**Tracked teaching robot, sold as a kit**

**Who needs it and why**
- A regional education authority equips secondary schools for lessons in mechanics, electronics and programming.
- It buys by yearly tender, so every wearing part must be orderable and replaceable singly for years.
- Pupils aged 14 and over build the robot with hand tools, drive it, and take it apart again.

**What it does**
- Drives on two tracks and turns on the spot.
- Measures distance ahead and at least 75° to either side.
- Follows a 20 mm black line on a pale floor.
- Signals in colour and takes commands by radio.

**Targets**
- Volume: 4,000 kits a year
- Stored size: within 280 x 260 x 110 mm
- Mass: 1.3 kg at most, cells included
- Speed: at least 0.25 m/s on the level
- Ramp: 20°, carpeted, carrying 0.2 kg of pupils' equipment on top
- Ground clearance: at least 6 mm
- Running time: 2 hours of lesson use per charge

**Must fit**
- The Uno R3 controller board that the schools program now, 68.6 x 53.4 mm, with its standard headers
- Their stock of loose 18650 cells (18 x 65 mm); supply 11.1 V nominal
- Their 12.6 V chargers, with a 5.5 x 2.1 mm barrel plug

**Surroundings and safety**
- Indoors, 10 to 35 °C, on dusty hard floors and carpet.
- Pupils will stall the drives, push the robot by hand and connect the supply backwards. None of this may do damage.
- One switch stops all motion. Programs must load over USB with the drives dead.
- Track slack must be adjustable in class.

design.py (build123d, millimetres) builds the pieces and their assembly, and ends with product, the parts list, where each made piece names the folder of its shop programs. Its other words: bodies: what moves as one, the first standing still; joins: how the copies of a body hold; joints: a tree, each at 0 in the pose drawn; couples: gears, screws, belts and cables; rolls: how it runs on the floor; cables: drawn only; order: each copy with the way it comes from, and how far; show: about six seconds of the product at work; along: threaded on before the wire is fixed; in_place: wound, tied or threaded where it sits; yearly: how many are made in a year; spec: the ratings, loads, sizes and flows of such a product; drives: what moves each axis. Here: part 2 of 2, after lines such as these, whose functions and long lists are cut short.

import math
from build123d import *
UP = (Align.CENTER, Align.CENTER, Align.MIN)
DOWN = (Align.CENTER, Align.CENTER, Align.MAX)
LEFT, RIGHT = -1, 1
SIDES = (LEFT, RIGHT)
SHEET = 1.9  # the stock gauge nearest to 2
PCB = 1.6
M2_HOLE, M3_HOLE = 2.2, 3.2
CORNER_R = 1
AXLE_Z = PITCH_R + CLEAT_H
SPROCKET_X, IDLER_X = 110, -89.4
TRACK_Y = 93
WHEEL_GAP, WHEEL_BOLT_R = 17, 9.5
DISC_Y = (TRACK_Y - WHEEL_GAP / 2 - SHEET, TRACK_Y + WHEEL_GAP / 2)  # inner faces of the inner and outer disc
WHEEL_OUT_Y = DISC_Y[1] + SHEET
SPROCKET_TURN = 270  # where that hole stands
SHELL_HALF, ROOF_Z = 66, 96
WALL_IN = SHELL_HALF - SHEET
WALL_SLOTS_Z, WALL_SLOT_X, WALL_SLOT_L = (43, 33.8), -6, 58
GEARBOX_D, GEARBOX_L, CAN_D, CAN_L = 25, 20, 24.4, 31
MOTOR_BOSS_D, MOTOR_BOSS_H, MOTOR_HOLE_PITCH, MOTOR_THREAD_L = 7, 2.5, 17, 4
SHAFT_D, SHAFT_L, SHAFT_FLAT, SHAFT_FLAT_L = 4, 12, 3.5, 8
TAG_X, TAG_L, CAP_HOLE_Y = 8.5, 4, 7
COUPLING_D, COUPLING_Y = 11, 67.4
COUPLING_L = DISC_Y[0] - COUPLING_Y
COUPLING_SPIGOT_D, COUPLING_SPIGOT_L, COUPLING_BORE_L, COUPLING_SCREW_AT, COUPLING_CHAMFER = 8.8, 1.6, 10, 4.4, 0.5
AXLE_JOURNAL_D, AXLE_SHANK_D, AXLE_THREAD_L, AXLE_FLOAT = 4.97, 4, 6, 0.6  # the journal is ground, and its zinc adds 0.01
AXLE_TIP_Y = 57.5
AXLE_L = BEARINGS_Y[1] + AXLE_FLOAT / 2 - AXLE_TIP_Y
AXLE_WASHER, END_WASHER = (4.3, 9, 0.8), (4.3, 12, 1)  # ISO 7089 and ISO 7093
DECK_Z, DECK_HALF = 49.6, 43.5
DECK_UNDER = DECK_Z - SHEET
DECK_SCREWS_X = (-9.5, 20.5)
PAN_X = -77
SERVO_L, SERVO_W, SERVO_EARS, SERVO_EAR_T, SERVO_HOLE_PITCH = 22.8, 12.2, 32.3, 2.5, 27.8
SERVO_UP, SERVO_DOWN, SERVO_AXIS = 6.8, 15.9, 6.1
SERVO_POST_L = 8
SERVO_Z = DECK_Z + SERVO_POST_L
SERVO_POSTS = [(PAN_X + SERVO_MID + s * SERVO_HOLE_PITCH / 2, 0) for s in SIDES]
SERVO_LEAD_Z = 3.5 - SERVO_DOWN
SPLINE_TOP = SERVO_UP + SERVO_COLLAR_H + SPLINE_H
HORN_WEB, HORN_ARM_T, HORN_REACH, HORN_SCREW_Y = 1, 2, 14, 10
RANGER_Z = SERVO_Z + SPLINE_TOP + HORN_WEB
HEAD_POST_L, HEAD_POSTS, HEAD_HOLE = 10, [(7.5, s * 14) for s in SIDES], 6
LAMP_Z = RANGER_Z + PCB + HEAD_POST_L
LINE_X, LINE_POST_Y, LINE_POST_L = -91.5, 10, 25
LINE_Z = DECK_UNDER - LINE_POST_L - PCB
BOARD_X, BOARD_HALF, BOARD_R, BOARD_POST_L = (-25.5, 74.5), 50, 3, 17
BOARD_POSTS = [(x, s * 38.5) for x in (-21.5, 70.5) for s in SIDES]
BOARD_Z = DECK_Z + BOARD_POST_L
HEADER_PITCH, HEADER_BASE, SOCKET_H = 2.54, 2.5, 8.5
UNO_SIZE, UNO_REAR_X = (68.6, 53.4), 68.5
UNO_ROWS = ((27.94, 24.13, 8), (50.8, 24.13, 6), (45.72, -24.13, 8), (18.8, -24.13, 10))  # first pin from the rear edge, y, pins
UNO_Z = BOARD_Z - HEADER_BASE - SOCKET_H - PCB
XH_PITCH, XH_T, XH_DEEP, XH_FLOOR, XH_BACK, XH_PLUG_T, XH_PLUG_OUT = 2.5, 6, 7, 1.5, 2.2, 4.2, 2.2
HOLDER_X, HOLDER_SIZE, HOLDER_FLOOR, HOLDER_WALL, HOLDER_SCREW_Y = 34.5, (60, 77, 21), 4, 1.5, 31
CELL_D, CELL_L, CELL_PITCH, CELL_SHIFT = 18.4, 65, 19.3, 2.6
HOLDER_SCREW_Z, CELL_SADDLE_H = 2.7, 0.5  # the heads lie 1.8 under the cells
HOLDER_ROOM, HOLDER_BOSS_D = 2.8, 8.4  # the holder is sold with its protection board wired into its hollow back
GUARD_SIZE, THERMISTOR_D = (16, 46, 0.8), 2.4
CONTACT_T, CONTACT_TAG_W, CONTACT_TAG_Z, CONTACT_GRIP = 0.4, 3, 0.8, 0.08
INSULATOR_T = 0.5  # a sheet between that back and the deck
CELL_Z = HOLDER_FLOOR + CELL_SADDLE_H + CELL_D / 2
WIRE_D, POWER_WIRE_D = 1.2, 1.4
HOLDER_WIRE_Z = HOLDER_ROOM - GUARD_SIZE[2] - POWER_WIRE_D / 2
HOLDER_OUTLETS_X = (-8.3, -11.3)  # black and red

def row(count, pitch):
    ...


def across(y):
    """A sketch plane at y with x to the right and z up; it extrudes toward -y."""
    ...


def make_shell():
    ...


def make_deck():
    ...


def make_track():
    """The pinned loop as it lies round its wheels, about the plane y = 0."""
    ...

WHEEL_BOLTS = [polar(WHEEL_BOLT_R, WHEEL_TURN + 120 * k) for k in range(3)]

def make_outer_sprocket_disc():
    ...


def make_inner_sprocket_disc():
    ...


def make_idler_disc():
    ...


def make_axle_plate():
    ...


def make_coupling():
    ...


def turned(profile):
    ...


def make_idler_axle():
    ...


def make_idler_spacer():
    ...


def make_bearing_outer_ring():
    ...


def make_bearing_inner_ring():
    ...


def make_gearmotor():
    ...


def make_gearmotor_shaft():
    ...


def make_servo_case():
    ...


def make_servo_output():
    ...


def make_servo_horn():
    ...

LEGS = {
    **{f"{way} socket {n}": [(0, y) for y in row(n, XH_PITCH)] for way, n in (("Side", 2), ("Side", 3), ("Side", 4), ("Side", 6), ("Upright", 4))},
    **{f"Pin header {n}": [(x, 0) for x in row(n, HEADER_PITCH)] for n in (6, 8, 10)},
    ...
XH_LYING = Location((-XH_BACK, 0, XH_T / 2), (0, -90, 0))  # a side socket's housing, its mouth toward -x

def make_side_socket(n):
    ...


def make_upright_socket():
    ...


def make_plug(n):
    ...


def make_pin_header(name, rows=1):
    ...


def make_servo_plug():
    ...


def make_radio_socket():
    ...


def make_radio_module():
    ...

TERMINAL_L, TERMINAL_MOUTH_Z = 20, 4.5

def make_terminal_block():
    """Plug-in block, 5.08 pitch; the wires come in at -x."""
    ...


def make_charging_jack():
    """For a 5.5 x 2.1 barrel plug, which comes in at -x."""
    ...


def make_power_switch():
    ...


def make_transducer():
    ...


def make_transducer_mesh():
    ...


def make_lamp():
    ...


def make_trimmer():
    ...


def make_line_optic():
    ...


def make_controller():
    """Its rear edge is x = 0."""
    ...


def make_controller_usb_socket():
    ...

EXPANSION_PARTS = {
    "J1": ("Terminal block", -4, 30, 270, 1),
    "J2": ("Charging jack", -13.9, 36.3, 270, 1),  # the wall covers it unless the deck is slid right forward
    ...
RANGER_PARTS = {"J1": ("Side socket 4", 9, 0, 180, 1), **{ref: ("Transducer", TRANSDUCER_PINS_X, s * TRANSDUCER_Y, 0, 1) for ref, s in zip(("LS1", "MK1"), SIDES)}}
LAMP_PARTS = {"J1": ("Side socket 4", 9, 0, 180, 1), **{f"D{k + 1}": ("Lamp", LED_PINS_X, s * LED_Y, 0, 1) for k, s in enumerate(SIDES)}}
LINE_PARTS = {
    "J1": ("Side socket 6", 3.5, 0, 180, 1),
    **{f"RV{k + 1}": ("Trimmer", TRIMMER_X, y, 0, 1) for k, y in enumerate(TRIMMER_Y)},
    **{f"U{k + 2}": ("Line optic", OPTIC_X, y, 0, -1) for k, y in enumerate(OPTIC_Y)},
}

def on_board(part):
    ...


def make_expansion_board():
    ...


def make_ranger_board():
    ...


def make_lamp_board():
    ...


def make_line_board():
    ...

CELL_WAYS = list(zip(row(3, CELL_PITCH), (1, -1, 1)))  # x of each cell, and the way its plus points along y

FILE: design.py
def make_battery_holder():
    width, length, height = HOLDER_SIZE
    with BuildPart() as tray:
        Box(width, length, height, align=UP)
        fillet(tray.edges().filter_by(Axis.Z), 1)
        with Locations((0, 0, HOLDER_FLOOR)):
            Box(2 * CELL_PITCH + CELL_D + 0.2, length - 2 * HOLDER_WALL, height, align=UP, mode=Mode.SUBTRACT)
            with GridLocations(CELL_PITCH, 0, 2, 1):  # ribs between the cells, full height at their ends
                Box(0.8, length - 2 * HOLDER_WALL, 7, align=UP)
                with GridLocations(0, length - 2 * HOLDER_WALL - 9, 1, 2):
                    Box(0.8, 9, height - HOLDER_FLOOR, align=UP)
            with GridLocations(0, length / 2, 1, 2):
                Box(width - HOLDER_WALL, 2, CELL_SADDLE_H, align=UP)
        with BuildSketch(*[across(s * (length / 2 - 8.5)) for s in SIDES]):  # lips that the cells snap past
            with Locations(*[(x, CELL_Z + 4.5) for x in row(4, CELL_PITCH)]):
                Circle(0.95)
        extrude(amount=2, both=True)
        with BuildSketch(Plane.YZ):  # room for fingers
            Polygon((-12, height), (-8, height - 6), (8, height - 6), (12, height), align=None)
        extrude(amount=width, both=True, mode=Mode.SUBTRACT)
        with Locations(*[(0, s * HOLDER_SCREW_Y, HOLDER_SCREW_Z) for s in SIDES]):
            CounterSinkHole(M3_HOLE / 2, 3.36, depth=HOLDER_FLOOR, counter_sink_angle=90)
            Cylinder(3.36, HOLDER_FLOOR - HOLDER_SCREW_Z, align=UP, mode=Mode.SUBTRACT)
        with BuildSketch():  # room for the protection board and the wires, round the screws' bosses
            Rectangle(width - 2 * HOLDER_WALL, length - 2 * HOLDER_WALL)
            with GridLocations(0, 2 * HOLDER_SCREW_Y, 1, 2):
                Circle(HOLDER_BOSS_D / 2, mode=Mode.SUBTRACT)
        extrude(amount=HOLDER_ROOM, mode=Mode.SUBTRACT)
        with GridLocations(CELL_PITCH, length - 2 * HOLDER_WALL - CONTACT_T, 3, 2):  # slots that grip the contacts' tags
            Box(CONTACT_TAG_W - CONTACT_GRIP, CONTACT_T, HOLDER_FLOOR, align=UP, mode=Mode.SUBTRACT)
        with Locations(*[(x, (HOLDER_WALL - length) / 2) for x in HOLDER_OUTLETS_X]):  # notches in which the insulator holds the leads
            Box(POWER_WIRE_D, HOLDER_WALL, HOLDER_WIRE_Z + POWER_WIRE_D / 2, align=UP, mode=Mode.SUBTRACT)
        Cylinder(THERMISTOR_D / 2 + 0.3, HOLDER_FLOOR, align=UP, mode=Mode.SUBTRACT)
    return tray.part


def make_holder_insulator():
    with BuildPart() as sheet:
        with BuildSketch():
            RectangleRounded(*HOLDER_SIZE[:2], CORNER_R)
            with GridLocations(0, 2 * HOLDER_SCREW_Y, 1, 2):
                Circle(M3_HOLE / 2, mode=Mode.SUBTRACT)
        extrude(amount=INSULATOR_T)
    return sheet.part


def make_protection_board():
    """Its bare back is glued to the holder's floor; parts and solder pads have 2 of room under the insulator."""
    width, length, thickness = GUARD_SIZE
    with BuildPart() as guard:
        with Locations((0, 0, HOLDER_ROOM)):
            Box(width, length, thickness, align=DOWN)
            Cylinder(THERMISTOR_D / 2, CELL_Z - CELL_D / 2 - HOLDER_ROOM, align=UP)  # feels the middle cell
        with Locations((0, 0, HOLDER_ROOM - thickness)), GridLocations(0, length / 4, 1, 3):  # monitor and two switches
            Box(6, 5, 1, align=DOWN)
    return guard.part


def make_battery_contacts():
    """For one cell: a stud for its plus at +y, and a conical spring, wound longer than it sits, at -y."""
    inside = HOLDER_SIZE[1] / 2 - HOLDER_WALL
    stud, fitted = inside - CELL_SHIFT - CELL_L / 2, inside + CELL_SHIFT - CELL_L / 2
    coil = Helix(pitch=(fitted - 0.4) / 3, height=fitted - 0.4, radius=5.5, cone_angle=-20)
    with BuildPart() as spring:
        with BuildSketch(Plane(coil @ 0, z_dir=coil % 0)):
            Circle(0.35)
        sweep(path=coil, is_frenet=True)
    with BuildPart() as contacts:
        with GridLocations(0, 2 * inside - CONTACT_T, 1, 2):
            Box(14, CONTACT_T, 13)
            Box(CONTACT_TAG_W, CONTACT_T, CELL_Z - CONTACT_TAG_Z, align=DOWN)  # solder tags, through the floor
        with Locations(Location((0, inside, 0), (90, 0, 0))):
            Cylinder(3, stud, align=UP)
        with Locations(Location((0, 0.36 - inside, 0), (-90, 0, 0))):
            add(spring.part)
    return contacts.part


def make_cell():
    with BuildPart() as cell:
        Cylinder(CELL_D / 2, CELL_L - 1.2, align=UP)
        chamfer(cell.edges().filter_by(GeomType.CIRCLE), 0.4)
        Cylinder(3.3, CELL_L, align=UP)
    return cell.part


# ---------------------------------------------------------------- fasteners

PAN_HEADS = {2: (4, 1.6), 3: (5.6, 2.4), 4: (8, 3.1)}  # ISO 7045
NUTS = {2: (4, 1.6), 3: (5.5, 2.4), 4: (7, 3.2)}  # ISO 4032


def make_pan_screw(d, length):
    head_d, head_h = PAN_HEADS[d]
    with BuildPart() as screw:
        Cylinder(head_d / 2, head_h, align=UP)
        fillet(screw.edges().sort_by(Axis.Z)[-1], 0.55 * head_h)
        Cylinder(d / 2, length, align=DOWN)
        chamfer(screw.edges().sort_by(Axis.Z)[0], 0.12 * d)
        with BuildSketch(Plane.XZ, Plane.YZ):  # cross recess
            Polygon((-0.28 * head_d, head_h), (-0.08 * head_d, 0.3 * head_h), (0.08 * head_d, 0.3 * head_h), (0.28 * head_d, head_h), align=None)
        extrude(amount=0.11 * d, both=True, mode=Mode.SUBTRACT)
    return screw.part


def socket_screw(profile, top):
    blank = turned(profile)
    with BuildPart() as screw:
        add(blank)
        with BuildSketch(Plane.XY.offset(top)):
            RegularPolygon(1, 6, major_radius=False)
        extrude(amount=-1.1, mode=Mode.SUBTRACT)
    return screw.part


def make_motor_screw():
    return socket_screw([(0, -5), (1.15, -5), (1.5, -4.65), (1.5, 0), (2.85, 0), (2.85, 0.25), (2.6, 0.66), (2, 1.25), (1.25, 1.65), (0, 1.65)], 1.65)


def make_holder_screw():
    return socket_screw([(0, -8), (1.2, -8), (1.5, -7.7), (1.5, -1.86), (3.36, 0), (0, 0)], 0)


def hexagon(d, across_flats, length):
    """A nut or standoff, tapped right through."""
    with BuildPart() as piece:
        Cylinder(0.59 * across_flats, length, align=UP)
        chamfer(piece.edges().filter_by(GeomType.CIRCLE), 0.08 * across_flats)
        with BuildSketch():
            RegularPolygon(across_flats / 2, 6, major_radius=False, rotation=30)
        extrude(amount=length, mode=Mode.INTERSECT)
        Hole(d / 2)
    return piece.part


def make_washer(bore, d, t):
    with BuildPart() as washer:
        Cylinder(d / 2, t, align=UP)
        Hole(bore / 2)
    return washer.part


# ---------------------------------------------------------------- places

FLIP = Rot(180, 0, 0)
EXPANSION_AT, RANGER_AT, LAMP_AT, LINE_AT = Pos(0, 0, BOARD_Z), Pos(PAN_X, 0, RANGER_Z), Pos(PAN_X, 0, LAMP_Z), Pos(LINE_X, 0, LINE_Z)
SERVO_AT, HOLDER_AT, UNO_AT = Pos(PAN_X, 0, SERVO_Z), Pos(HOLDER_X, 0, DECK_UNDER - INSULATOR_T) * FLIP, Pos(UNO_REAR_X, 0, UNO_Z)
BOARDS = {"Expansion board": (EXPANSION_AT, EXPANSION_PARTS), "Ranger board": (RANGER_AT, RANGER_PARTS), "Lamp board": (LAMP_AT, LAMP_PARTS), "Line board": (LINE_AT, LINE_PARTS)}
PLUGGED = [("Expansion board", ref) for ref in ("J3", "J5", "J8", "J12", "J15")] + [(board, "J1") for board in ("Ranger board", "Lamp board", "Line board")]


def outward(side, x, y, z=AXLE_Z):
    """A place on one side with its z pointing out of the robot and its y up."""
    return Plane((x, side * y, z), x_dir=(-side, 0, 0), z_dir=(0, side, 0)).location


def inward(side, x, y, z=AXLE_Z):
    return outward(side, x, y, z) * FLIP


def on_wheel(side, x, y):
    return outward(side, x, y) * Rot(0, 0, SPROCKET_TURN if x == SPROCKET_X else 0)


def bolts(place):
    return [place * Pos(*at) * Rot(0, 0, 120 * k) for k, at in enumerate(WHEEL_BOLTS)]


def place_of(board, ref):
    at, parts = BOARDS[board]
    return at * on_board(parts[ref])


def soldered(piece):
    """(board, reference) of each copy of a soldered-in piece."""
    return [(board, ref) for board, (_, parts) in BOARDS.items() for ref, part in parts.items() if part[0] == piece]


def ways(board, ref):
    return len(LEGS[BOARDS[board][1][ref][0]])


def plug_place(board, ref):
    return place_of(board, ref) * (XH_LYING if BOARDS[board][1][ref][0].startswith("Side") else Location())


def plugs(n):
    return [key for key in PLUGGED if ways(*key) == n]


WHEELS = [(s, x) for x in (SPROCKET_X, IDLER_X) for s in SIDES]
FACE_HOLES = [AXLE_Z + dz for dz in row(2, MOTOR_HOLE_PITCH)]
SERVO_PLUG_AT = place_of("Expansion board", "J10") * Pos(LEGS["Servo header"][0][0], 0, HEADER_BASE)
CELL_PLACES = [HOLDER_AT * Pos(x, 0, CELL_Z) * Rot(0, 0, 90 - 90 * way) for x, way in CELL_WAYS]

if __name__ == "__main__":
    track = make_track()
    motor, shaft, coupling = make_gearmotor(), make_gearmotor_shaft(), make_coupling()
    inner_disc, outer_disc, idler_disc, axle_plate = make_inner_sprocket_disc(), make_outer_sprocket_disc(), make_idler_disc(), make_axle_plate()
    axle, spacer, outer_ring, inner_ring = make_idler_axle(), make_idler_spacer(), make_bearing_outer_ring(), make_bearing_inner_ring()
    m2x5, m2x6, m3x5, m3x6, m3x8, m4x6 = (make_pan_screw(*size) for size in ((2, 5), (2, 6), (3, 5), (3, 6), (3, 8), (4, 6)))
    motor_screw, holder_screw, end_washer, axle_washer = make_motor_screw(), make_holder_screw(), make_washer(*END_WASHER), make_washer(*AXLE_WASHER)
    m2_nut, m3_nut, m4_nut = (hexagon(d, *NUTS[d]) for d in (2, 3, 4))
    wheel_post, board_post, head_post, line_post = (hexagon(3, 5.5, length) for length in (WHEEL_GAP, BOARD_POST_L, HEAD_POST_L, LINE_POST_L))
    servo_post = hexagon(2, 4, SERVO_POST_L)
    side_socket, plug = {n: make_side_socket(n) for n in (2, 3, 4, 6)}, {n: make_plug(n) for n in (2, 4, 6)}
    header = {n: make_pin_header(f"Pin header {n}") for n in (6, 8, 10)}
    upright_socket, transducer, mesh, lamp, trimmer, optic = make_upright_socket(), make_transducer(), make_transducer_mesh(), make_lamp(), make_trimmer(), make_line_optic()
    cell, contacts = make_cell(), make_battery_contacts()
    bearing_places = [place for s in SIDES for place in (outward(s, IDLER_X, DISC_Y[0]), inward(s, IDLER_X, WHEEL_OUT_Y))]

    def fitted(piece, shape):
        return [place_of(*key) * shape for key in soldered(piece)]

    assembly = Compound(children=[
        Location() * make_shell(),  # Shell-1
        Location() * make_deck(),  # Deck-1
        *[outward(s, x, SHELL_HALF, WALL_SLOTS_Z[0]) * m3x8 for s in SIDES for x in DECK_SCREWS_X],  # Deck screw
        *[inward(s, x, WALL_IN - SHEET, WALL_SLOTS_Z[0]) * Rot(0, 0, 30) * m3_nut for s in SIDES for x in DECK_SCREWS_X],  # Deck nut
        *[outward(s, SPROCKET_X, WALL_IN) * motor for s in SIDES],  # Gearmotor
        *[on_wheel(s, SPROCKET_X, WALL_IN) * shaft for s in SIDES],  # Gearmotor shaft
        *[outward(s, SPROCKET_X, SHELL_HALF, z) * motor_screw for s in SIDES for z in FACE_HOLES],  # Motor screw
        *[on_wheel(s, SPROCKET_X, COUPLING_Y) * coupling for s in SIDES],  # Coupling
        *[on_wheel(s, SPROCKET_X, COUPLING_Y + COUPLING_SCREW_AT) * Rot(0, 90 * way, 0) * Pos(0, 0, 5 + r) * m3x5 for s in SIDES for way, r in ((1, SHAFT_FLAT - SHAFT_D / 2), (-1, SHAFT_D / 2))],  # Coupling screw
        *[on_wheel(s, SPROCKET_X, DISC_Y[0]) * inner_disc for s in SIDES],  # Inner sprocket disc
        *[on_wheel(s, SPROCKET_X, DISC_Y[1]) * outer_disc for s in SIDES],  # Outer sprocket disc
        *[outward(s, SPROCKET_X, DISC_Y[0] + SHEET) * end_washer for s in SIDES],  # End washer
        *[outward(s, SPROCKET_X, DISC_Y[0] + SHEET + END_WASHER[2]) * m4x6 for s in SIDES],  # End screw
        *[place * wheel_post for s, x in WHEELS for place in bolts(on_wheel(s, x, DISC_Y[0] + SHEET))],  # Wheel standoff
        *[place * FLIP * m3x6 for s, x in WHEELS for place in bolts(on_wheel(s, x, DISC_Y[0]))],  # Inner wheel screw
        *[place * m3x6 for s, x in WHEELS for place in bolts(on_wheel(s, x, WHEEL_OUT_Y))],  # Outer wheel screw
        *[place * idler_disc for s in SIDES for place in (inward(s, IDLER_X, DISC_Y[0] + SHEET), outward(s, IDLER_X, DISC_Y[1]))],  # Idler disc
        *[place * outer_ring for place in bearing_places],  # Bearing outer ring
        *[place * inner_ring for place in bearing_places],  # Bearing inner ring
        *[outward(s, IDLER_X, AXLE_TIP_Y + AXLE_L) * axle for s in SIDES],  # Idler axle
        *[outward(s, IDLER_X, SHELL_HALF) * spacer for s in SIDES],  # Idler spacer
        *[inward(s, IDLER_X, WALL_IN) * axle_plate for s in SIDES],  # Axle plate
        *[inward(s, IDLER_X, WALL_IN - SHEET) * axle_washer for s in SIDES],  # Axle washer
        *[inward(s, IDLER_X, WALL_IN - SHEET - AXLE_WASHER[2]) * Rot(0, 0, 30) * m4_nut for s in SIDES],  # Axle nut
        *[outward(s, IDLER_X, SHELL_HALF, z) * m3x8 for s in SIDES for z in FACE_HOLES],  # Plate screw
        *[inward(s, IDLER_X, WALL_IN - SHEET, z) * Rot(0, 0, 30) * m3_nut for s in SIDES for z in FACE_HOLES],  # Plate nut
        *[Pos(0, s * TRACK_Y, 0) * track for s in SIDES],  # Track
        HOLDER_AT * make_battery_holder(),  # Battery holder-1
        HOLDER_AT * make_protection_board(),  # Protection board-1
        Pos(HOLDER_X, 0, DECK_UNDER - INSULATOR_T) * make_holder_insulator(),  # Holder insulator-1
        *[place * contacts for place in CELL_PLACES],  # Battery contacts
        *[place * Pos(0, CELL_SHIFT - CELL_L / 2, 0) * Rot(-90, 0, 0) * cell for place in CELL_PLACES],  # Cell
        *[HOLDER_AT * Pos(0, s * HOLDER_SCREW_Y, HOLDER_SCREW_Z) * holder_screw for s in SIDES],  # Holder screw
        *[Pos(HOLDER_X, -s * HOLDER_SCREW_Y, DECK_Z) * Rot(0, 0, 30) * m3_nut for s in SIDES],  # Holder nut
        *[Pos(*at, DECK_Z) * board_post for at in BOARD_POSTS],  # Board standoff
        *[Pos(*at, DECK_UNDER) * FLIP * m3x6 for at in BOARD_POSTS],  # Board foot screw
        *[Pos(*at, BOARD_Z + PCB) * m3x6 for at in BOARD_POSTS],  # Board screw
        EXPANSION_AT * make_expansion_board(),  # Expansion board-1
        UNO_AT * make_controller(),  # Controller-1
        UNO_AT * make_controller_usb_socket(),  # Controller USB socket-1
        *fitted("Pin header 6", header[6]),  # Pin header 6
        *fitted("Pin header 8", header[8]),  # Pin header 8
        *fitted("Pin header 10", header[10]),  # Pin header 10
        *fitted("Servo header", make_pin_header("Servo header", 3)),  # Servo header
        *fitted("Terminal block", make_terminal_block()),  # Terminal block
        *fitted("Charging jack", make_charging_jack()),  # Charging jack
        *fitted("Power switch", make_power_switch()),  # Power switch
        *fitted("Radio socket", make_radio_socket()),  # Radio socket
        place_of("Expansion board", "J11") * Pos(0, 0, SOCKET_H) * make_radio_module(),  # Radio module-1
        *fitted("Side socket 2", side_socket[2]),  # Side socket 2
        *fitted("Side socket 3", side_socket[3]),  # Side socket 3
        *fitted("Side socket 4", side_socket[4]),  # Side socket 4
        *fitted("Side socket 6", side_socket[6]),  # Side socket 6
        *fitted("Upright socket 4", upright_socket),  # Upright socket 4
        *[plug_place(*key) * plug[2] for key in plugs(2)],  # Plug 2
        *[plug_place(*key) * plug[4] for key in plugs(4)],  # Plug 4
        *[plug_place(*key) * plug[6] for key in plugs(6)],  # Plug 6
        SERVO_PLUG_AT * make_servo_plug(),  # Servo plug-1
        LINE_AT * make_line_board(),  # Line board-1
        *fitted("Trimmer", trimmer),  # Trimmer
        *fitted("Line optic", optic),  # Line optic
        *[Pos(LINE_X, s * LINE_POST_Y, LINE_Z + PCB) * Rot(0, 0, 30) * line_post for s in SIDES],  # Line standoff
        *[Pos(LINE_X, s * LINE_POST_Y, DECK_Z) * m3x6 for s in SIDES],  # Line top screw
        *[Pos(LINE_X, s * LINE_POST_Y, LINE_Z) * FLIP * m3x6 for s in SIDES],  # Line screw
        *[Pos(*at, DECK_Z) * servo_post for at in SERVO_POSTS],  # Servo standoff
        *[Pos(*at, DECK_UNDER) * FLIP * m2x5 for at in SERVO_POSTS],  # Servo foot screw
        *[Pos(*at, SERVO_Z + SERVO_EAR_T) * m2x5 for at in SERVO_POSTS],  # Servo screw
        SERVO_AT * make_servo_case(),  # Servo case-1
        SERVO_AT * make_servo_output(),  # Servo output-1
        SERVO_AT * make_servo_horn(),  # Servo horn-1
        RANGER_AT * m2x5,  # Horn screw-1
        RANGER_AT * make_ranger_board(),  # Ranger board-1
        *[RANGER_AT * Pos(0, s * HORN_SCREW_Y, -HORN_ARM_T) * FLIP * m2x6 for s in SIDES],  # Ranger screw
        *[RANGER_AT * Pos(0, s * HORN_SCREW_Y, PCB) * m2_nut for s in SIDES],  # Ranger nut
        *fitted("Transducer", transducer),  # Transducer
        *fitted("Transducer", mesh),  # Transducer mesh
        *[RANGER_AT * Pos(*at, PCB) * head_post for at in HEAD_POSTS],  # Head standoff
        *[RANGER_AT * Pos(*at) * FLIP * m3x6 for at in HEAD_POSTS],  # Head foot screw
        LAMP_AT * make_lamp_board(),  # Lamp board-1
        *fitted("Lamp", lamp),  # Lamp
        *[LAMP_AT * Pos(*at, PCB) * m3x6 for at in HEAD_POSTS],  # Lamp screw
    ])


# ---------------------------------------------------------------- leads


def ends(place, spots, z):
    """The wire ends on a plug: each point, and the way out of it."""
    return [((place * Pos(0, y, z)).position, (place * Pos(0, 0, 1)).position - place.position) for y in spots]


def plug_ends(board, ref):
    return ends(plug_place(board, ref), row(ways(board, ref), XH_PITCH), XH_DEEP + XH_PLUG_OUT - 1)


def lead(colours, d, start, way, finish, finish_on="frame"):
    """Wires side by side from start to finish; way: (point, heading, across) of the lead's middle."""
    return [{"d": d, "finish": f"{colour} plastic", "through": [
        ["frame", list(a), list(a_out)],
        *(["frame", list(Vector(at) + Vector(spread).normalized() * off), list(heading)] for at, heading, spread in way),
        [finish_on, list(b), list(-b_out)]]} for colour, off, (a, a_out), (b, b_out) in zip(colours, row(len(colours), d + 0.1), start, finish)]


def motor_lead(side, ref):
    s, x = side, EXPANSION_PARTS[ref][1]
    tags = [(Vector(SPROCKET_X + dx, s * (WALL_IN - GEARBOX_L - CAN_L - TAG_L), AXLE_Z), Vector(0, -s, 0)) for dx in row(2, 2 * TAG_X)]
    way = (((93, s * 2, 16), (-1, 0, -0.2), (0, 0, 1)), ((76, s * 20, 17), (-0.2, s, 0.2), (0, 0, 1)), ((90, s * 52, 44), (0.3, s * 0.7, 1), (-1, 0, 0.3)),
           ((92, s * 65, 58), (-0.2, s, 0.3), (-0.3, 0, 1)), ((76, s * 71, 61), (-1, 0, 0.1), (0, 0, 1)), ((55, s * 65, 64), (-0.3, -s, 0), (0, 0, 1)))
    return lead(("red", "black"), POWER_WIRE_D, tags, way, plug_ends("Expansion board", ref))


Y, X = (0, 1, 0), (1, 0, 0)
line_lead = lead(["black"] * 6, WIRE_D, plug_ends("Line board", "J1")[::-1],
                 (((-58, 3, 31), (1, 0.1, 0.6), Y), ((-44.5, 3.5, 48.5), (0.1, 0, 1), Y), ((-40, 0, 65), (0.5, -0.2, 1), Y)), plug_ends("Expansion board", "J5"))
# Both head leads hang in loops that are long enough for a quarter turn each way.
ranger_lead = lead(["black"] * 4, WIRE_D, plug_ends("Expansion board", "J3"),
                   (((-40, 28, 65), (-1, 0.4, -0.9), Y), ((-56, 35, 55), (-1, 0, -0.2), Y), ((-65, 26, 53), (0, -1, 0), (-1, 0, 0)), ((-55, 16, 55), (1, -0.3, 0.5), (0, -1, 0)),
                    ((-45, 10, 69), (0, -0.6, 1), (0, -1, 0))), plug_ends("Ranger board", "J1"), "head")
lamp_lead = lead(["black"] * 4, WIRE_D, plug_ends("Expansion board", "J8"),
                 (((-20, 19, 85), (-1, 0.9, 0), Y), ((-36, 37, 74), (-0.8, 0.5, -1), Y), ((-50, 37, 65), (-1, -0.6, 0), (-0.5, 1, 0)), ((-53, 25, 69), (0.5, -1, 0.6), (-1, -0.4, 0)),
                  ((-42, 11, 81), (0.2, -1, 0.7), (-0.7, -0.5, -0.3))), plug_ends("Lamp board", "J1"), "head")
servo_lead = lead(("#5a2d1a", "red", "orange"), WIRE_D, ends(SERVO_AT * Pos(SERVO_AXIS - 0.8, 0, SERVO_LEAD_Z) * Rot(0, 90, 0), row(3, WIRE_D + 0.1), 0),
                  (((-57, -4, 40), (1, -0.2, 0), Y), ((-46, -5, 48.5), (0.1, 0, 1), Y), ((-40, -14, 56), (1, -0.8, 0), (0.6, 0.8, 0)), ((-29, -25, 57.5), (0, -1, 0.2), X),
                   ((-40, -35, 63), (-1, -0.8, 0.4), (0.6, -0.8, 0)), ((-53, -51, 68), (-0.5, -1, 0.1), (1, -0.5, 0)), ((-55, -69, 69), (0.7, -0.7, 0.2), (0.7, 0.7, 0)),
                   ((-38, -71, 77), (1, 0.2, 0.4), Y), ((-12, -63, 87), (1, 0.6, 0.2), (-0.5, 1, 0)), ((-2, -51, 91), (0.6, 1, 0), (-0.7, 0.7, 0))), ends(SERVO_PLUG_AT, row(3, HEADER_PITCH), 13))


def in_holder(x, y, dx, dy):
    """A point and heading of a wire in the holder's back."""
    return (HOLDER_AT * Pos(x, y, HOLDER_WIRE_Z)).position, Vector(dx, -dy, 0)


def holder_wire(colour, *way):
    return {"d": POWER_WIRE_D, "finish": f"{colour} plastic", "through": [["frame", *map(list, in_holder(*point))] for point in way]}


PAD_X, TAG_Y, OUTLET_Y = GUARD_SIZE[0] / 2 - 1.5, HOLDER_SIZE[1] / 2 - HOLDER_WALL - CONTACT_T - POWER_WIRE_D / 2 + 0.1, -HOLDER_SIZE[1] / 2
holder_wires = [
    *(holder_wire("blue", (s * CELL_PITCH, -s * TAG_Y, -s, 0), (0, -s * TAG_Y, -s, 0)) for s in SIDES),  # links from cell to cell
    *(holder_wire("blue", (s * CELL_PITCH, -s * TAG_Y, 0, s), (s * PAD_X, -s * 14, -s, s)) for s in SIDES),  # their taps
    *(holder_wire(colour, (s * CELL_PITCH, s * TAG_Y, 0, -s), (s * PAD_X, s * 4, -s, -s)) for s, colour in zip(SIDES, ("black", "red")))]  # the ends of the string
battery_lead = lead(("black", "red"), POWER_WIRE_D, [in_holder(x, OUTLET_Y, 0, -1) for x in HOLDER_OUTLETS_X],
                    (((33, 53, 42.5), (1, 0.4, 0), Y), ((42, 56, 50), (0, 0, 1), Y), ((29, 57, 57), (-1, 0, -0.1), Y), ((5, 57, 55), (-1, 0, 0), Y), ((-4, 59.5, 65), (0, 0, 1), (-1, 0.6, 0))),  # low, so that the switch stays free
                    ends(place_of("Expansion board", "J1") * Pos(0, 0, TERMINAL_MOUTH_Z) * Rot(0, -90, 0), row(2, -5.08), TERMINAL_L - 4))
for wire, x, pad in zip(battery_lead, HOLDER_OUTLETS_X, ((-PAD_X, -20, -0.3, -1), (-PAD_X, -14, -1, -1))):  # both begin on the protection board's output pads
    wire["through"][:0] = holder_wire("", pad, (x, -HOLDER_SCREW_Y, 0, -1))["through"]


# ---------------------------------------------------------------- product


def copies(piece, *numbers):
    return [f"{piece}-{n}" for n in numbers]


def some(piece, count, group=0):
    """The copies of one group, where a piece's copies come in groups of count."""
    return copies(piece, *range(group * count + 1, (group + 1) * count + 1))


def copy_of(board, ref):
    piece = BOARDS[board][1][ref][0]
    return f"{piece}-{soldered(piece).index((board, ref)) + 1}"


def plug_of(key):
    return f"Plug {ways(*key)}-{plugs(ways(*key)).index(key) + 1}"


def parts_on(board):
    return [copy_of(board, ref) for ref in BOARDS[board][1]]

def put(what, way, travel):
    return {"put": [what] if isinstance(what, str) else what, "from": list(way), "travel": travel}


def bought(name, material, finish, grams, **more):
    return {"bought": name, "material": material, "finish": finish, "grams": grams, **more}


def standoff(d, length, grams):
    pitch, flats = {2: (0.4, 4), 3: (0.5, 5.5)}[d]
    return bought(f"hexagon standoff M{d} x {length}, female-female, {flats} across flats, brass", "brass", "brass", grams,
                  threads=[{"male": False, "d": d, "pitch": pitch, "from": [0, 0, z], "to": [0, 0, length / 2]} for z in (0, length)])


def made(folder, material, finish, **more):
    return {"folder": folder, "material": material, "finish": finish, **more}


def tapped(d, pitch, start, end, male=False):
    return {"male": male, "d": d, "pitch": pitch, "from": list(start), "to": list(end)}


ABOVE, BELOW = (0, 0, 1), (0, 0, -1)
NAMES = {LEFT: "left", RIGHT: "right"}


def wheel_screwing(wheel):
    return [*some("Wheel standoff", 3, wheel), *some("Inner wheel screw", 3, wheel), *some("Outer wheel screw", 3, wheel)]


def board_steps(board):
    steps = [{"put": [f"{board}-1"]}]
    for ref, part in BOARDS[board][1].items():
        mesh = [copy_of(board, ref).replace("Transducer", "Transducer mesh")] if part[0] == "Transducer" else []
        steps.append(put([copy_of(board, ref), *mesh], (0, 0, part[4]), 15))
    return steps


def plug_step(key):
    place = plug_place(*key)
    return put(plug_of(key), [round(v) for v in (place * Pos(0, 0, 1)).position - place.position], 8)


def side_steps(k, s):
    """Motor, sprocket and axle plate of one side; k is 0 on the left and 1 on the right."""
    n, out, into, name = k + 1, (0, s, 0), (0, -s, 0), NAMES[s]
    return [
        {"put": [f"Gearmotor-{n}", f"Gearmotor shaft-{n}"], "path": [[0, -s * (SHAFT_L + 1), 0], [40, 0, 0]]},
        put(some("Motor screw", 2, k), out, 10),
        {"group": f"{name} sprocket", "steps": [
            {"put": [f"Coupling-{n}"]}, put(f"Inner sprocket disc-{n}", out, 10), put(f"End washer-{n}", out, 10), put(f"End screw-{n}", out, 12),
            put(some("Wheel standoff", 3, k), out, 20), put(some("Inner wheel screw", 3, k), into, 25),
            put(f"Outer sprocket disc-{n}", out, 10), put(some("Outer wheel screw", 3, k), out, 10)]},  # with a 3 mm rod through both index holes
        put(f"@{name} sprocket", out, 20),
        put(f"Coupling screw-{2 * k + 1}", BELOW, 10), put(f"Coupling screw-{2 * k + 2}", ABOVE, 10),
        put(f"Axle plate-{n}", into, 10), put(some("Plate screw", 2, k), out, 12), put(some("Plate nut", 2, k), into, 10),
    ]


def idler_steps(k, s):
    """The inner disc slides on along the axle, which brings both bearings in line before its screws are tightened. A wheel's three standoffs are of one batch."""
    n, out, into, name = k + 1, (0, s, 0), (0, -s, 0), NAMES[s]
    rings = [[f"Bearing outer ring-{2 * k + j}", f"Bearing inner ring-{2 * k + j}"] for j in (1, 2)]
    return [
        {"group": f"{name} idler back", "steps": [{"put": [f"Idler disc-{2 * k + 1}"]}, put(rings[0], into, 8)]},
        {"group": f"{name} idler", "steps": [
            {"put": [f"Idler disc-{2 * k + 2}"]}, put(rings[1], out, 8), put(some("Wheel standoff", 3, k + 2), into, 20), put(some("Outer wheel screw", 3, k + 2), out, 10),
            put(f"Idler axle-{n}", out, 55), put(f"@{name} idler back", into, 30), put(some("Inner wheel screw", 3, k + 2), into, 10), put(f"Idler spacer-{n}", into, 30)]},
        put(f"@{name} idler", out, 20), put(f"Axle washer-{n}", into, 10), put(f"Axle nut-{n}", into, 10),
    ]


deck_steps = [
    {"put": ["Deck-1"]},
    put(some("Servo standoff", 2), ABOVE, 10), put(some("Servo foot screw", 2), BELOW, 10),
    put(some("Line standoff", 2), BELOW, 10), put(some("Line top screw", 2), ABOVE, 15),
    put(["Servo case-1", "Servo output-1"], ABOVE, 25), put(some("Servo screw", 2), ABOVE, 15),
    put(some("Board standoff", 4), ABOVE, 10), put(some("Board foot screw", 4), BELOW, 10),
    {"group": "holder", "steps": [{"put": ["Battery holder-1", "Protection board-1", *some("Battery contacts", 3)]}, put("Holder insulator-1", ABOVE, 10)]},
    put("@holder", BELOW, 10), put(some("Holder screw", 2), BELOW, 30), put(some("Holder nut", 2), ABOVE, 10),
    {"group": "line sensor", "steps": board_steps("Line board")}, put("@line sensor", BELOW, 25), put(some("Line screw", 2), BELOW, 15),
    {"group": "electronics", "steps": [*board_steps("Expansion board"), put(["Controller-1", "Controller USB socket-1"], BELOW, 15), put("Radio module-1", ABOVE, 10)]},
    put("@electronics", ABOVE, 25), put(some("Board screw", 4), ABOVE, 20),
    {"group": "ranger", "steps": [*board_steps("Ranger board"), put(some("Head standoff", 2), ABOVE, 15), put(some("Head foot screw", 2), BELOW, 10),
                                  put("Servo horn-1", BELOW, 10), put(some("Ranger screw", 2), BELOW, 10), put(some("Ranger nut", 2), ABOVE, 15)]},
    put("@ranger", ABOVE, 15), put("Horn screw-1", ABOVE, 20),
    {"group": "lamps", "steps": board_steps("Lamp board")}, put("@lamps", ABOVE, 15), put(some("Lamp screw", 2), ABOVE, 12),
    *(plug_step(key) for key in PLUGGED if key not in plugs(2)), put("Servo plug-1", ABOVE, 10),
]

BLUE, ALLOY = "#2db0ec anodised aluminium", "aluminium 5052-H32"
GEARMOTOR = "gear motor 25 mm, 370 frame, 34:1 metal spur gearbox, 12 V, 170 rpm, stall 0.36 N m at 0.9 A"
SERVO = "hobby servo micro 9 g, plastic gears, 4.8 V, 0.13 N m"
BEARING = "flanged ball bearing MF85ZZ, 5 x 8 x 2.5"
HOLDER = "battery holder 3 x 18650 with built-in 3S protection board, balancing and thermistor, 77 x 60 x 21, leads, 11.1 V, 4 A"
CONTROLLER = "controller board Uno R3, ATmega328P, 5 V"
TRANSDUCER = "ultrasonic transducer 16 mm, 40 kHz"

product = {
    "name": "Tracked aluminium robot tank kit",
    "yearly": 4000,
    "pieces": {
        "Shell": made("shell", ALLOY, BLUE),
        "Deck": made("deck", ALLOY, BLUE),
        "Inner sprocket disc": made("inner_sprocket_disc", ALLOY, "aluminium"),
        "Outer sprocket disc": made("outer_sprocket_disc", ALLOY, "aluminium"),
        "Idler disc": made("idler_disc", ALLOY, "aluminium"),
        "Axle plate": made("axle_plate", ALLOY, "aluminium"),
        "Coupling": made("coupling", "brass C360", "brass", threads=[
            tapped(4, 0.7, (0, 0, COUPLING_L + COUPLING_SPIGOT_L), (0, 0, COUPLING_BORE_L)),
            *(tapped(3, 0.5, (s * COUPLING_D / 2, 0, COUPLING_SCREW_AT), (s * SHAFT_D / 2, 0, COUPLING_SCREW_AT)) for s in SIDES)]),
        "Idler axle": made("idler_axle", "cold-heading steel C10C", "zinc steel", threads=[tapped(4, 0.7, (0, 0, -AXLE_L), (0, 0, AXLE_THREAD_L - AXLE_L), True)]),
        "Idler spacer": made("idler_spacer", "free-cutting steel 11SMnPb30", "zinc steel"),
        "Holder insulator": made("holder_insulator", "PET", "black plastic"),
        **{name: made(name.lower().replace(" ", "_"), "FR4", "#17171a plastic") for name in BOARDS},
        "Track": bought("plastic track chain for model tanks, 42 wide, 9.5 pitch, 55 links on steel pins", "PA6", "#2b2930 plastic", 85),
        "Gearmotor": bought(GEARMOTOR, "steel", "zinc steel", 83, threads=[tapped(3, 0.5, (0, y, 0), (0, y, -MOTOR_THREAD_L)) for y in row(2, MOTOR_HOLE_PITCH)]),
        "Gearmotor shaft": bought(GEARMOTOR, "steel", "steel", 2),
        "Servo case": bought(SERVO, "ABS", "#1b2fa8 plastic", 8.2),
        "Servo output": bought(SERVO, "acetal", "white plastic", 0.4, threads=[tapped(2, 0.4, (0, 0, SPLINE_TOP), (0, 0, SPLINE_TOP - 5))]),
        "Servo horn": bought("double-arm horn for a micro servo, 20 teeth, holes for M2 at 20", "acetal", "white plastic", 0.4),
        "Servo plug": bought("servo plug, 3 ways, 2.54 pitch, 3 A", "PA6", "black plastic", 0.4),
        "Bearing outer ring": bought(BEARING, "steel", "steel", 0.3),
        "Bearing inner ring": bought(BEARING, "steel", "steel", 0.15),
        "Battery holder": bought(HOLDER, "ABS", "black plastic", 22),
        "Protection board": bought(HOLDER, "FR4", "green plastic", 2),
        "Battery contacts": bought(HOLDER, "spring steel", "nickel", 0.8, flexible=True),
        "Cell": {"bought": "CELL 18650", "finish": "#1e8fff plastic", "grams": 44},
        "Controller": bought(CONTROLLER, "FR4", "#15161a plastic", 22),
        "Controller USB socket": bought(CONTROLLER, "steel", "nickel", 3),
        "Radio module": bought("Bluetooth 4.0 serial module, 5 V, 4 pins", "FR4", "#1c55b0 plastic", 3.5),
        "Radio socket": bought("pin socket 1 x 4, 2.54 pitch", "PBT", "black plastic", 0.3),
        **{f"Pin header {n}": bought(f"pin header 1 x {n}, 2.54 pitch", "PBT", "black plastic", 0.06 * n) for n in (6, 8, 10)},
        "Servo header": bought("pin header 3 x 6, 2.54 pitch", "PBT", "#d9b420 plastic", 1.1),
        "Terminal block": bought("plug-in terminal block, 2 poles, 5.08 pitch, 10 A", "PA6", "#3fae5a plastic", 4),
        "Charging jack": bought("DC barrel socket 5.5 x 2.1 for boards, two terminals, 2.5 A", "PBT", "black plastic", 1.4),
        "Power switch": bought("slide switch SPDT for boards, 12.7 x 6.9, 4 mm travel, right-angled, 3 A", "steel", "nickel", 1.3),
        **{f"Side socket {n}": bought(f"JST XH socket, side entry, {n} ways, 3 A", "PA6", "white plastic", 0.15 * n) for n in (2, 3, 4, 6)},
        "Upright socket 4": bought("JST XH socket, top entry, 4 ways, 3 A", "PA6", "white plastic", 0.5),
        **{f"Plug {n}": bought(f"JST XH plug, {n} ways, 3 A", "PA6", "white plastic", 0.12 * n) for n in (2, 4, 6)},
        "Transducer": bought(TRANSDUCER, "aluminium", "aluminium", 2.2),
        "Transducer mesh": bought(TRANSDUCER, "PET", "black plastic", 0.05),
        "Lamp": bought("RGB LED 5 mm, common anode, 20 mA", "epoxy", "clear", 0.3),
        "Trimmer": bought("trimmer potentiometer 6 mm with shaft, 10 k", "PBT", "black plastic", 0.6),
        "Line optic": bought("reflective infrared sensor TCRT5000", "PC", "#14142a plastic", 0.3),
        "Wheel standoff": standoff(3, WHEEL_GAP, 3),
        "Board standoff": standoff(3, BOARD_POST_L, 3),
        "Head standoff": standoff(3, HEAD_POST_L, 1.7),
        "Line standoff": standoff(3, LINE_POST_L, 4.4),
        "Servo standoff": standoff(2, SERVO_POST_L, 0.8),
        **{name: {"bought": "ISO7045 M3x6"} for name in ("Inner wheel screw", "Outer wheel screw", "Board screw", "Board foot screw", "Line screw", "Line top screw", "Head foot screw", "Lamp screw")},
        **{name: {"bought": "ISO7045 M3x8"} for name in ("Deck screw", "Plate screw")},
        **{name: {"bought": "ISO7045 M2x5"} for name in ("Servo screw", "Servo foot screw", "Horn screw")},
        **{name: {"bought": "ISO4032 M3"} for name in ("Deck nut", "Plate nut", "Holder nut")},
        "Coupling screw": {"bought": "ISO7045 M3x5"},
        "End screw": {"bought": "ISO7045 M4x6"},
        "End washer": bought("large or penny washer ISO7093 M4, 12 x 1, blackened steel", "steel", "blackened steel", 0.8),
        "Ranger screw": {"bought": "ISO7045 M2x6"},
        "Ranger nut": {"bought": "ISO4032 M2"},
        "Motor screw": {"bought": "ISO7380 M3x5"},
        "Holder screw": {"bought": "ISO10642 M3x8"},
        "Axle washer": {"bought": "ISO7089 M4"},
        "Axle nut": {"bought": "ISO4032 M4"},
    },
    "bodies": {
        "frame": ["Shell-1"],
        **{f"{NAMES[s]} sprocket": [*(f"{piece}-{k + 1}" for piece in ("Gearmotor shaft", "Coupling", "Inner sprocket disc", "Outer sprocket disc", "End washer", "End screw")),
                                    *some("Coupling screw", 2, k), *wheel_screwing(k)] for k, s in enumerate(SIDES)},
        **{f"{NAMES[s]} idler": [*some("Idler disc", 2, k), *some("Bearing outer ring", 2, k), *wheel_screwing(k + 2)] for k, s in enumerate(SIDES)},
        "head": ["Servo output-1", "Servo horn-1", "Horn screw-1", "Ranger board-1", "Lamp board-1", *parts_on("Ranger board"), *parts_on("Lamp board"),
                 *(plug_of((board, "J1")) for board in ("Ranger board", "Lamp board")),
                 *(name for piece in ("Transducer mesh", "Ranger screw", "Ranger nut", "Head standoff", "Head foot screw", "Lamp screw") for name in some(piece, 2))],
    },
    "joins": [
        *([f"Bearing outer ring-{n}", f"Idler disc-{n}", "press"] for n in range(1, 5)),
        *([part, f"{board}-1", "solder"] for board in BOARDS for part in parts_on(board)),
        *([plug_of(key), copy_of(*key), "press"] for key in PLUGGED),
        *(["Controller-1", copy_of("Expansion board", f"J{16 + k}"), "press"] for k in range(len(UNO_ROWS))),
        ["Servo plug-1", "Servo header-1", "press"],
        ["Protection board-1", "Battery holder-1", "glue"],
        *([contact, "Battery holder-1", "press"] for contact in some("Battery contacts", 3)),
        ["Radio module-1", "Radio socket-1", "press"],
        *([cell, "Battery holder-1", "snap"] for cell in some("Cell", 3)),
        ["Controller USB socket-1", "Controller-1", "solder"],
    ],
    "joints": [  # the deck and the idler axles also slide in slots, where their screws and nuts clamp them; these settings are drawn fixed
        *({"name": f"{NAMES[s]} {wheel}", "type": "hinge", "on": "frame", "moves": f"{NAMES[s]} {wheel}", "at": [x, s * TRACK_Y, AXLE_Z], "axis": [0, -1, 0]}
          for wheel, x in (("sprocket", SPROCKET_X), ("idler", IDLER_X)) for s in SIDES),
        {"name": "pan", "type": "hinge", "on": "frame", "moves": "head", "at": [PAN_X, 0, RANGER_Z], "axis": [0, 0, 1], "range": [-90, 90]},
    ],
    "drives": [  # the gearmotors at the 10.3 V or more that reach them from a pack of 11.1 V: 0.3 m/s; a slope of 60 degrees asks 0.095 N m of each
        *({"joint": f"{NAMES[s]} sprocket", "by": [f"Gearmotor-{k + 1}", f"Gearmotor shaft-{k + 1}"], "rated": 0.09, "peak": 0.31, "speed": 870} for k, s in enumerate(SIDES)),
        {"joint": "pan", "by": ["Servo case-1", "Servo output-1"], "rated": 0.04, "peak": 0.13, "speed": 460},
    ],
    "rolls": {"along": [-1, 0, 0], "wheels": [[f"{NAMES[s]} sprocket", f"Outer sprocket disc-{k + 1}"] for k, s in enumerate(SIDES)]},
    "couples": [{"follows": f"{NAMES[s]} idler", "drive": f"{NAMES[s]} sprocket", "between": [f"Idler disc-{2 * k + j}", f"{disc} sprocket disc-{k + 1}"], "belt": f"Track-{k + 1}"}
                for k, s in enumerate(SIDES) for j, disc in ((1, "Inner"), (2, "Outer"))],
    # Rails and leads
    #   Pack: three 18650 cells in series, 11.1 V (12.6 V full), 2.4 A with all three motors stalled. The protection board cuts it off on overcharge, deep discharge, short circuit and heat.
    #     That board lies between the holder's taps and its leads, in the holder's back, which the insulator closes.
    #     Red and black lead to J1, then the 3 A fuse, the power switch, which is the stop, and a P-channel FET against a reversed lead. The controller gauges the pack.
    #   Charging: the kit's 12.6 V charger, which limits current and voltage itself, at J24 or J2; to the pack through the fuse.
    #   Motor rail: 11 V, 1.8 A at most with both motors stalled, to the TB6612 (1.2 A a channel, 3.2 A peak), which also brakes. Left motor: J12; right motor: J15; two wires each.
    #     Braking current goes back through the FET to the cells; with the switch off, a suppressor clamps the rail at about 14 V.
    #   Controller's 5 V: its own regulator, 0.1 A, fed from the motor rail through a diode, so that its jack and USB sockets power no drive; or either USB socket.
    #     It also feeds the radio module, the USB bridge and the TB6612's logic. Radio and bridge reach RX through diodes, and both USB sockets reset the controller for loading.
    #     A suppressor array at the micro USB socket, J21, guards its data lines and its supply against static.
    #   5 V rail: LM2596 step-down converter, 3 A, for the sensors, the buzzer and the PCA9685, which pulses the lamps and the servo (0.75 A stalled; three wires to J10).
    #   Ranger: four wires to J3. Lamps: four wires to J8. Line sensor: six wires to J5. There are no brakes, encoders or fans.
    #     Both four-way leads run pin to pin, and every white four-way socket has +5 V on pin 1, so either lead serves either board.
    "cables": [*holder_wires, *battery_lead, *motor_lead(LEFT, "J12"), *motor_lead(RIGHT, "J15"), *servo_lead, *line_lead, *ranger_lead, *lamp_lead],
    # Screws on the wheels, couplings and motors, and the nuts, go in with medium thread-locker; the axle nuts stay dry, as they set the tracks.
    "order": [
        {"put": ["Shell-1"]},
        *(step for k, s in enumerate(SIDES) for step in side_steps(k, s)),
        {"group": "deck", "steps": deck_steps},
        {"put": ["@deck"], "path": [[0, 0, 3], [-200, 0, 0]]},
        *(step for k, s in enumerate(SIDES) for step in (put(some("Deck screw", 2, k), (0, s, 0), 12), put(some("Deck nut", 2, k), (0, -s, 0), 8))),
        *map(plug_step, plugs(2)),  # the motors' leads come in through the walls' round ports
        *(step for k, s in enumerate(SIDES) for step in idler_steps(k, s)),  # nuts finger-tight, axles at the rear of their slots
        {"put": some("Track", 2), "in_place": "opened"},  # closed by its last pin; the idler is drawn forward until the upper run sags 4 to 8, and its nut tightened to 1 N m
        put(some("Cell", 3), BELOW, 25),
    ],
    "show": [
        {"move": {"roll": 250}, "seconds": 1.5},
        {"move": {"pan": 80}, "seconds": 0.8},
        {"move": {"pan": -80}, "seconds": 1.2},
        {"move": {"pan": 0}, "seconds": 0.7},
        {"move": {"roll": 0}, "seconds": 1.8},
    ],
    "spec": {"size": [245, 234, 96], "grams": 1050, "volts": 11.1, "run_hours": 2},
}
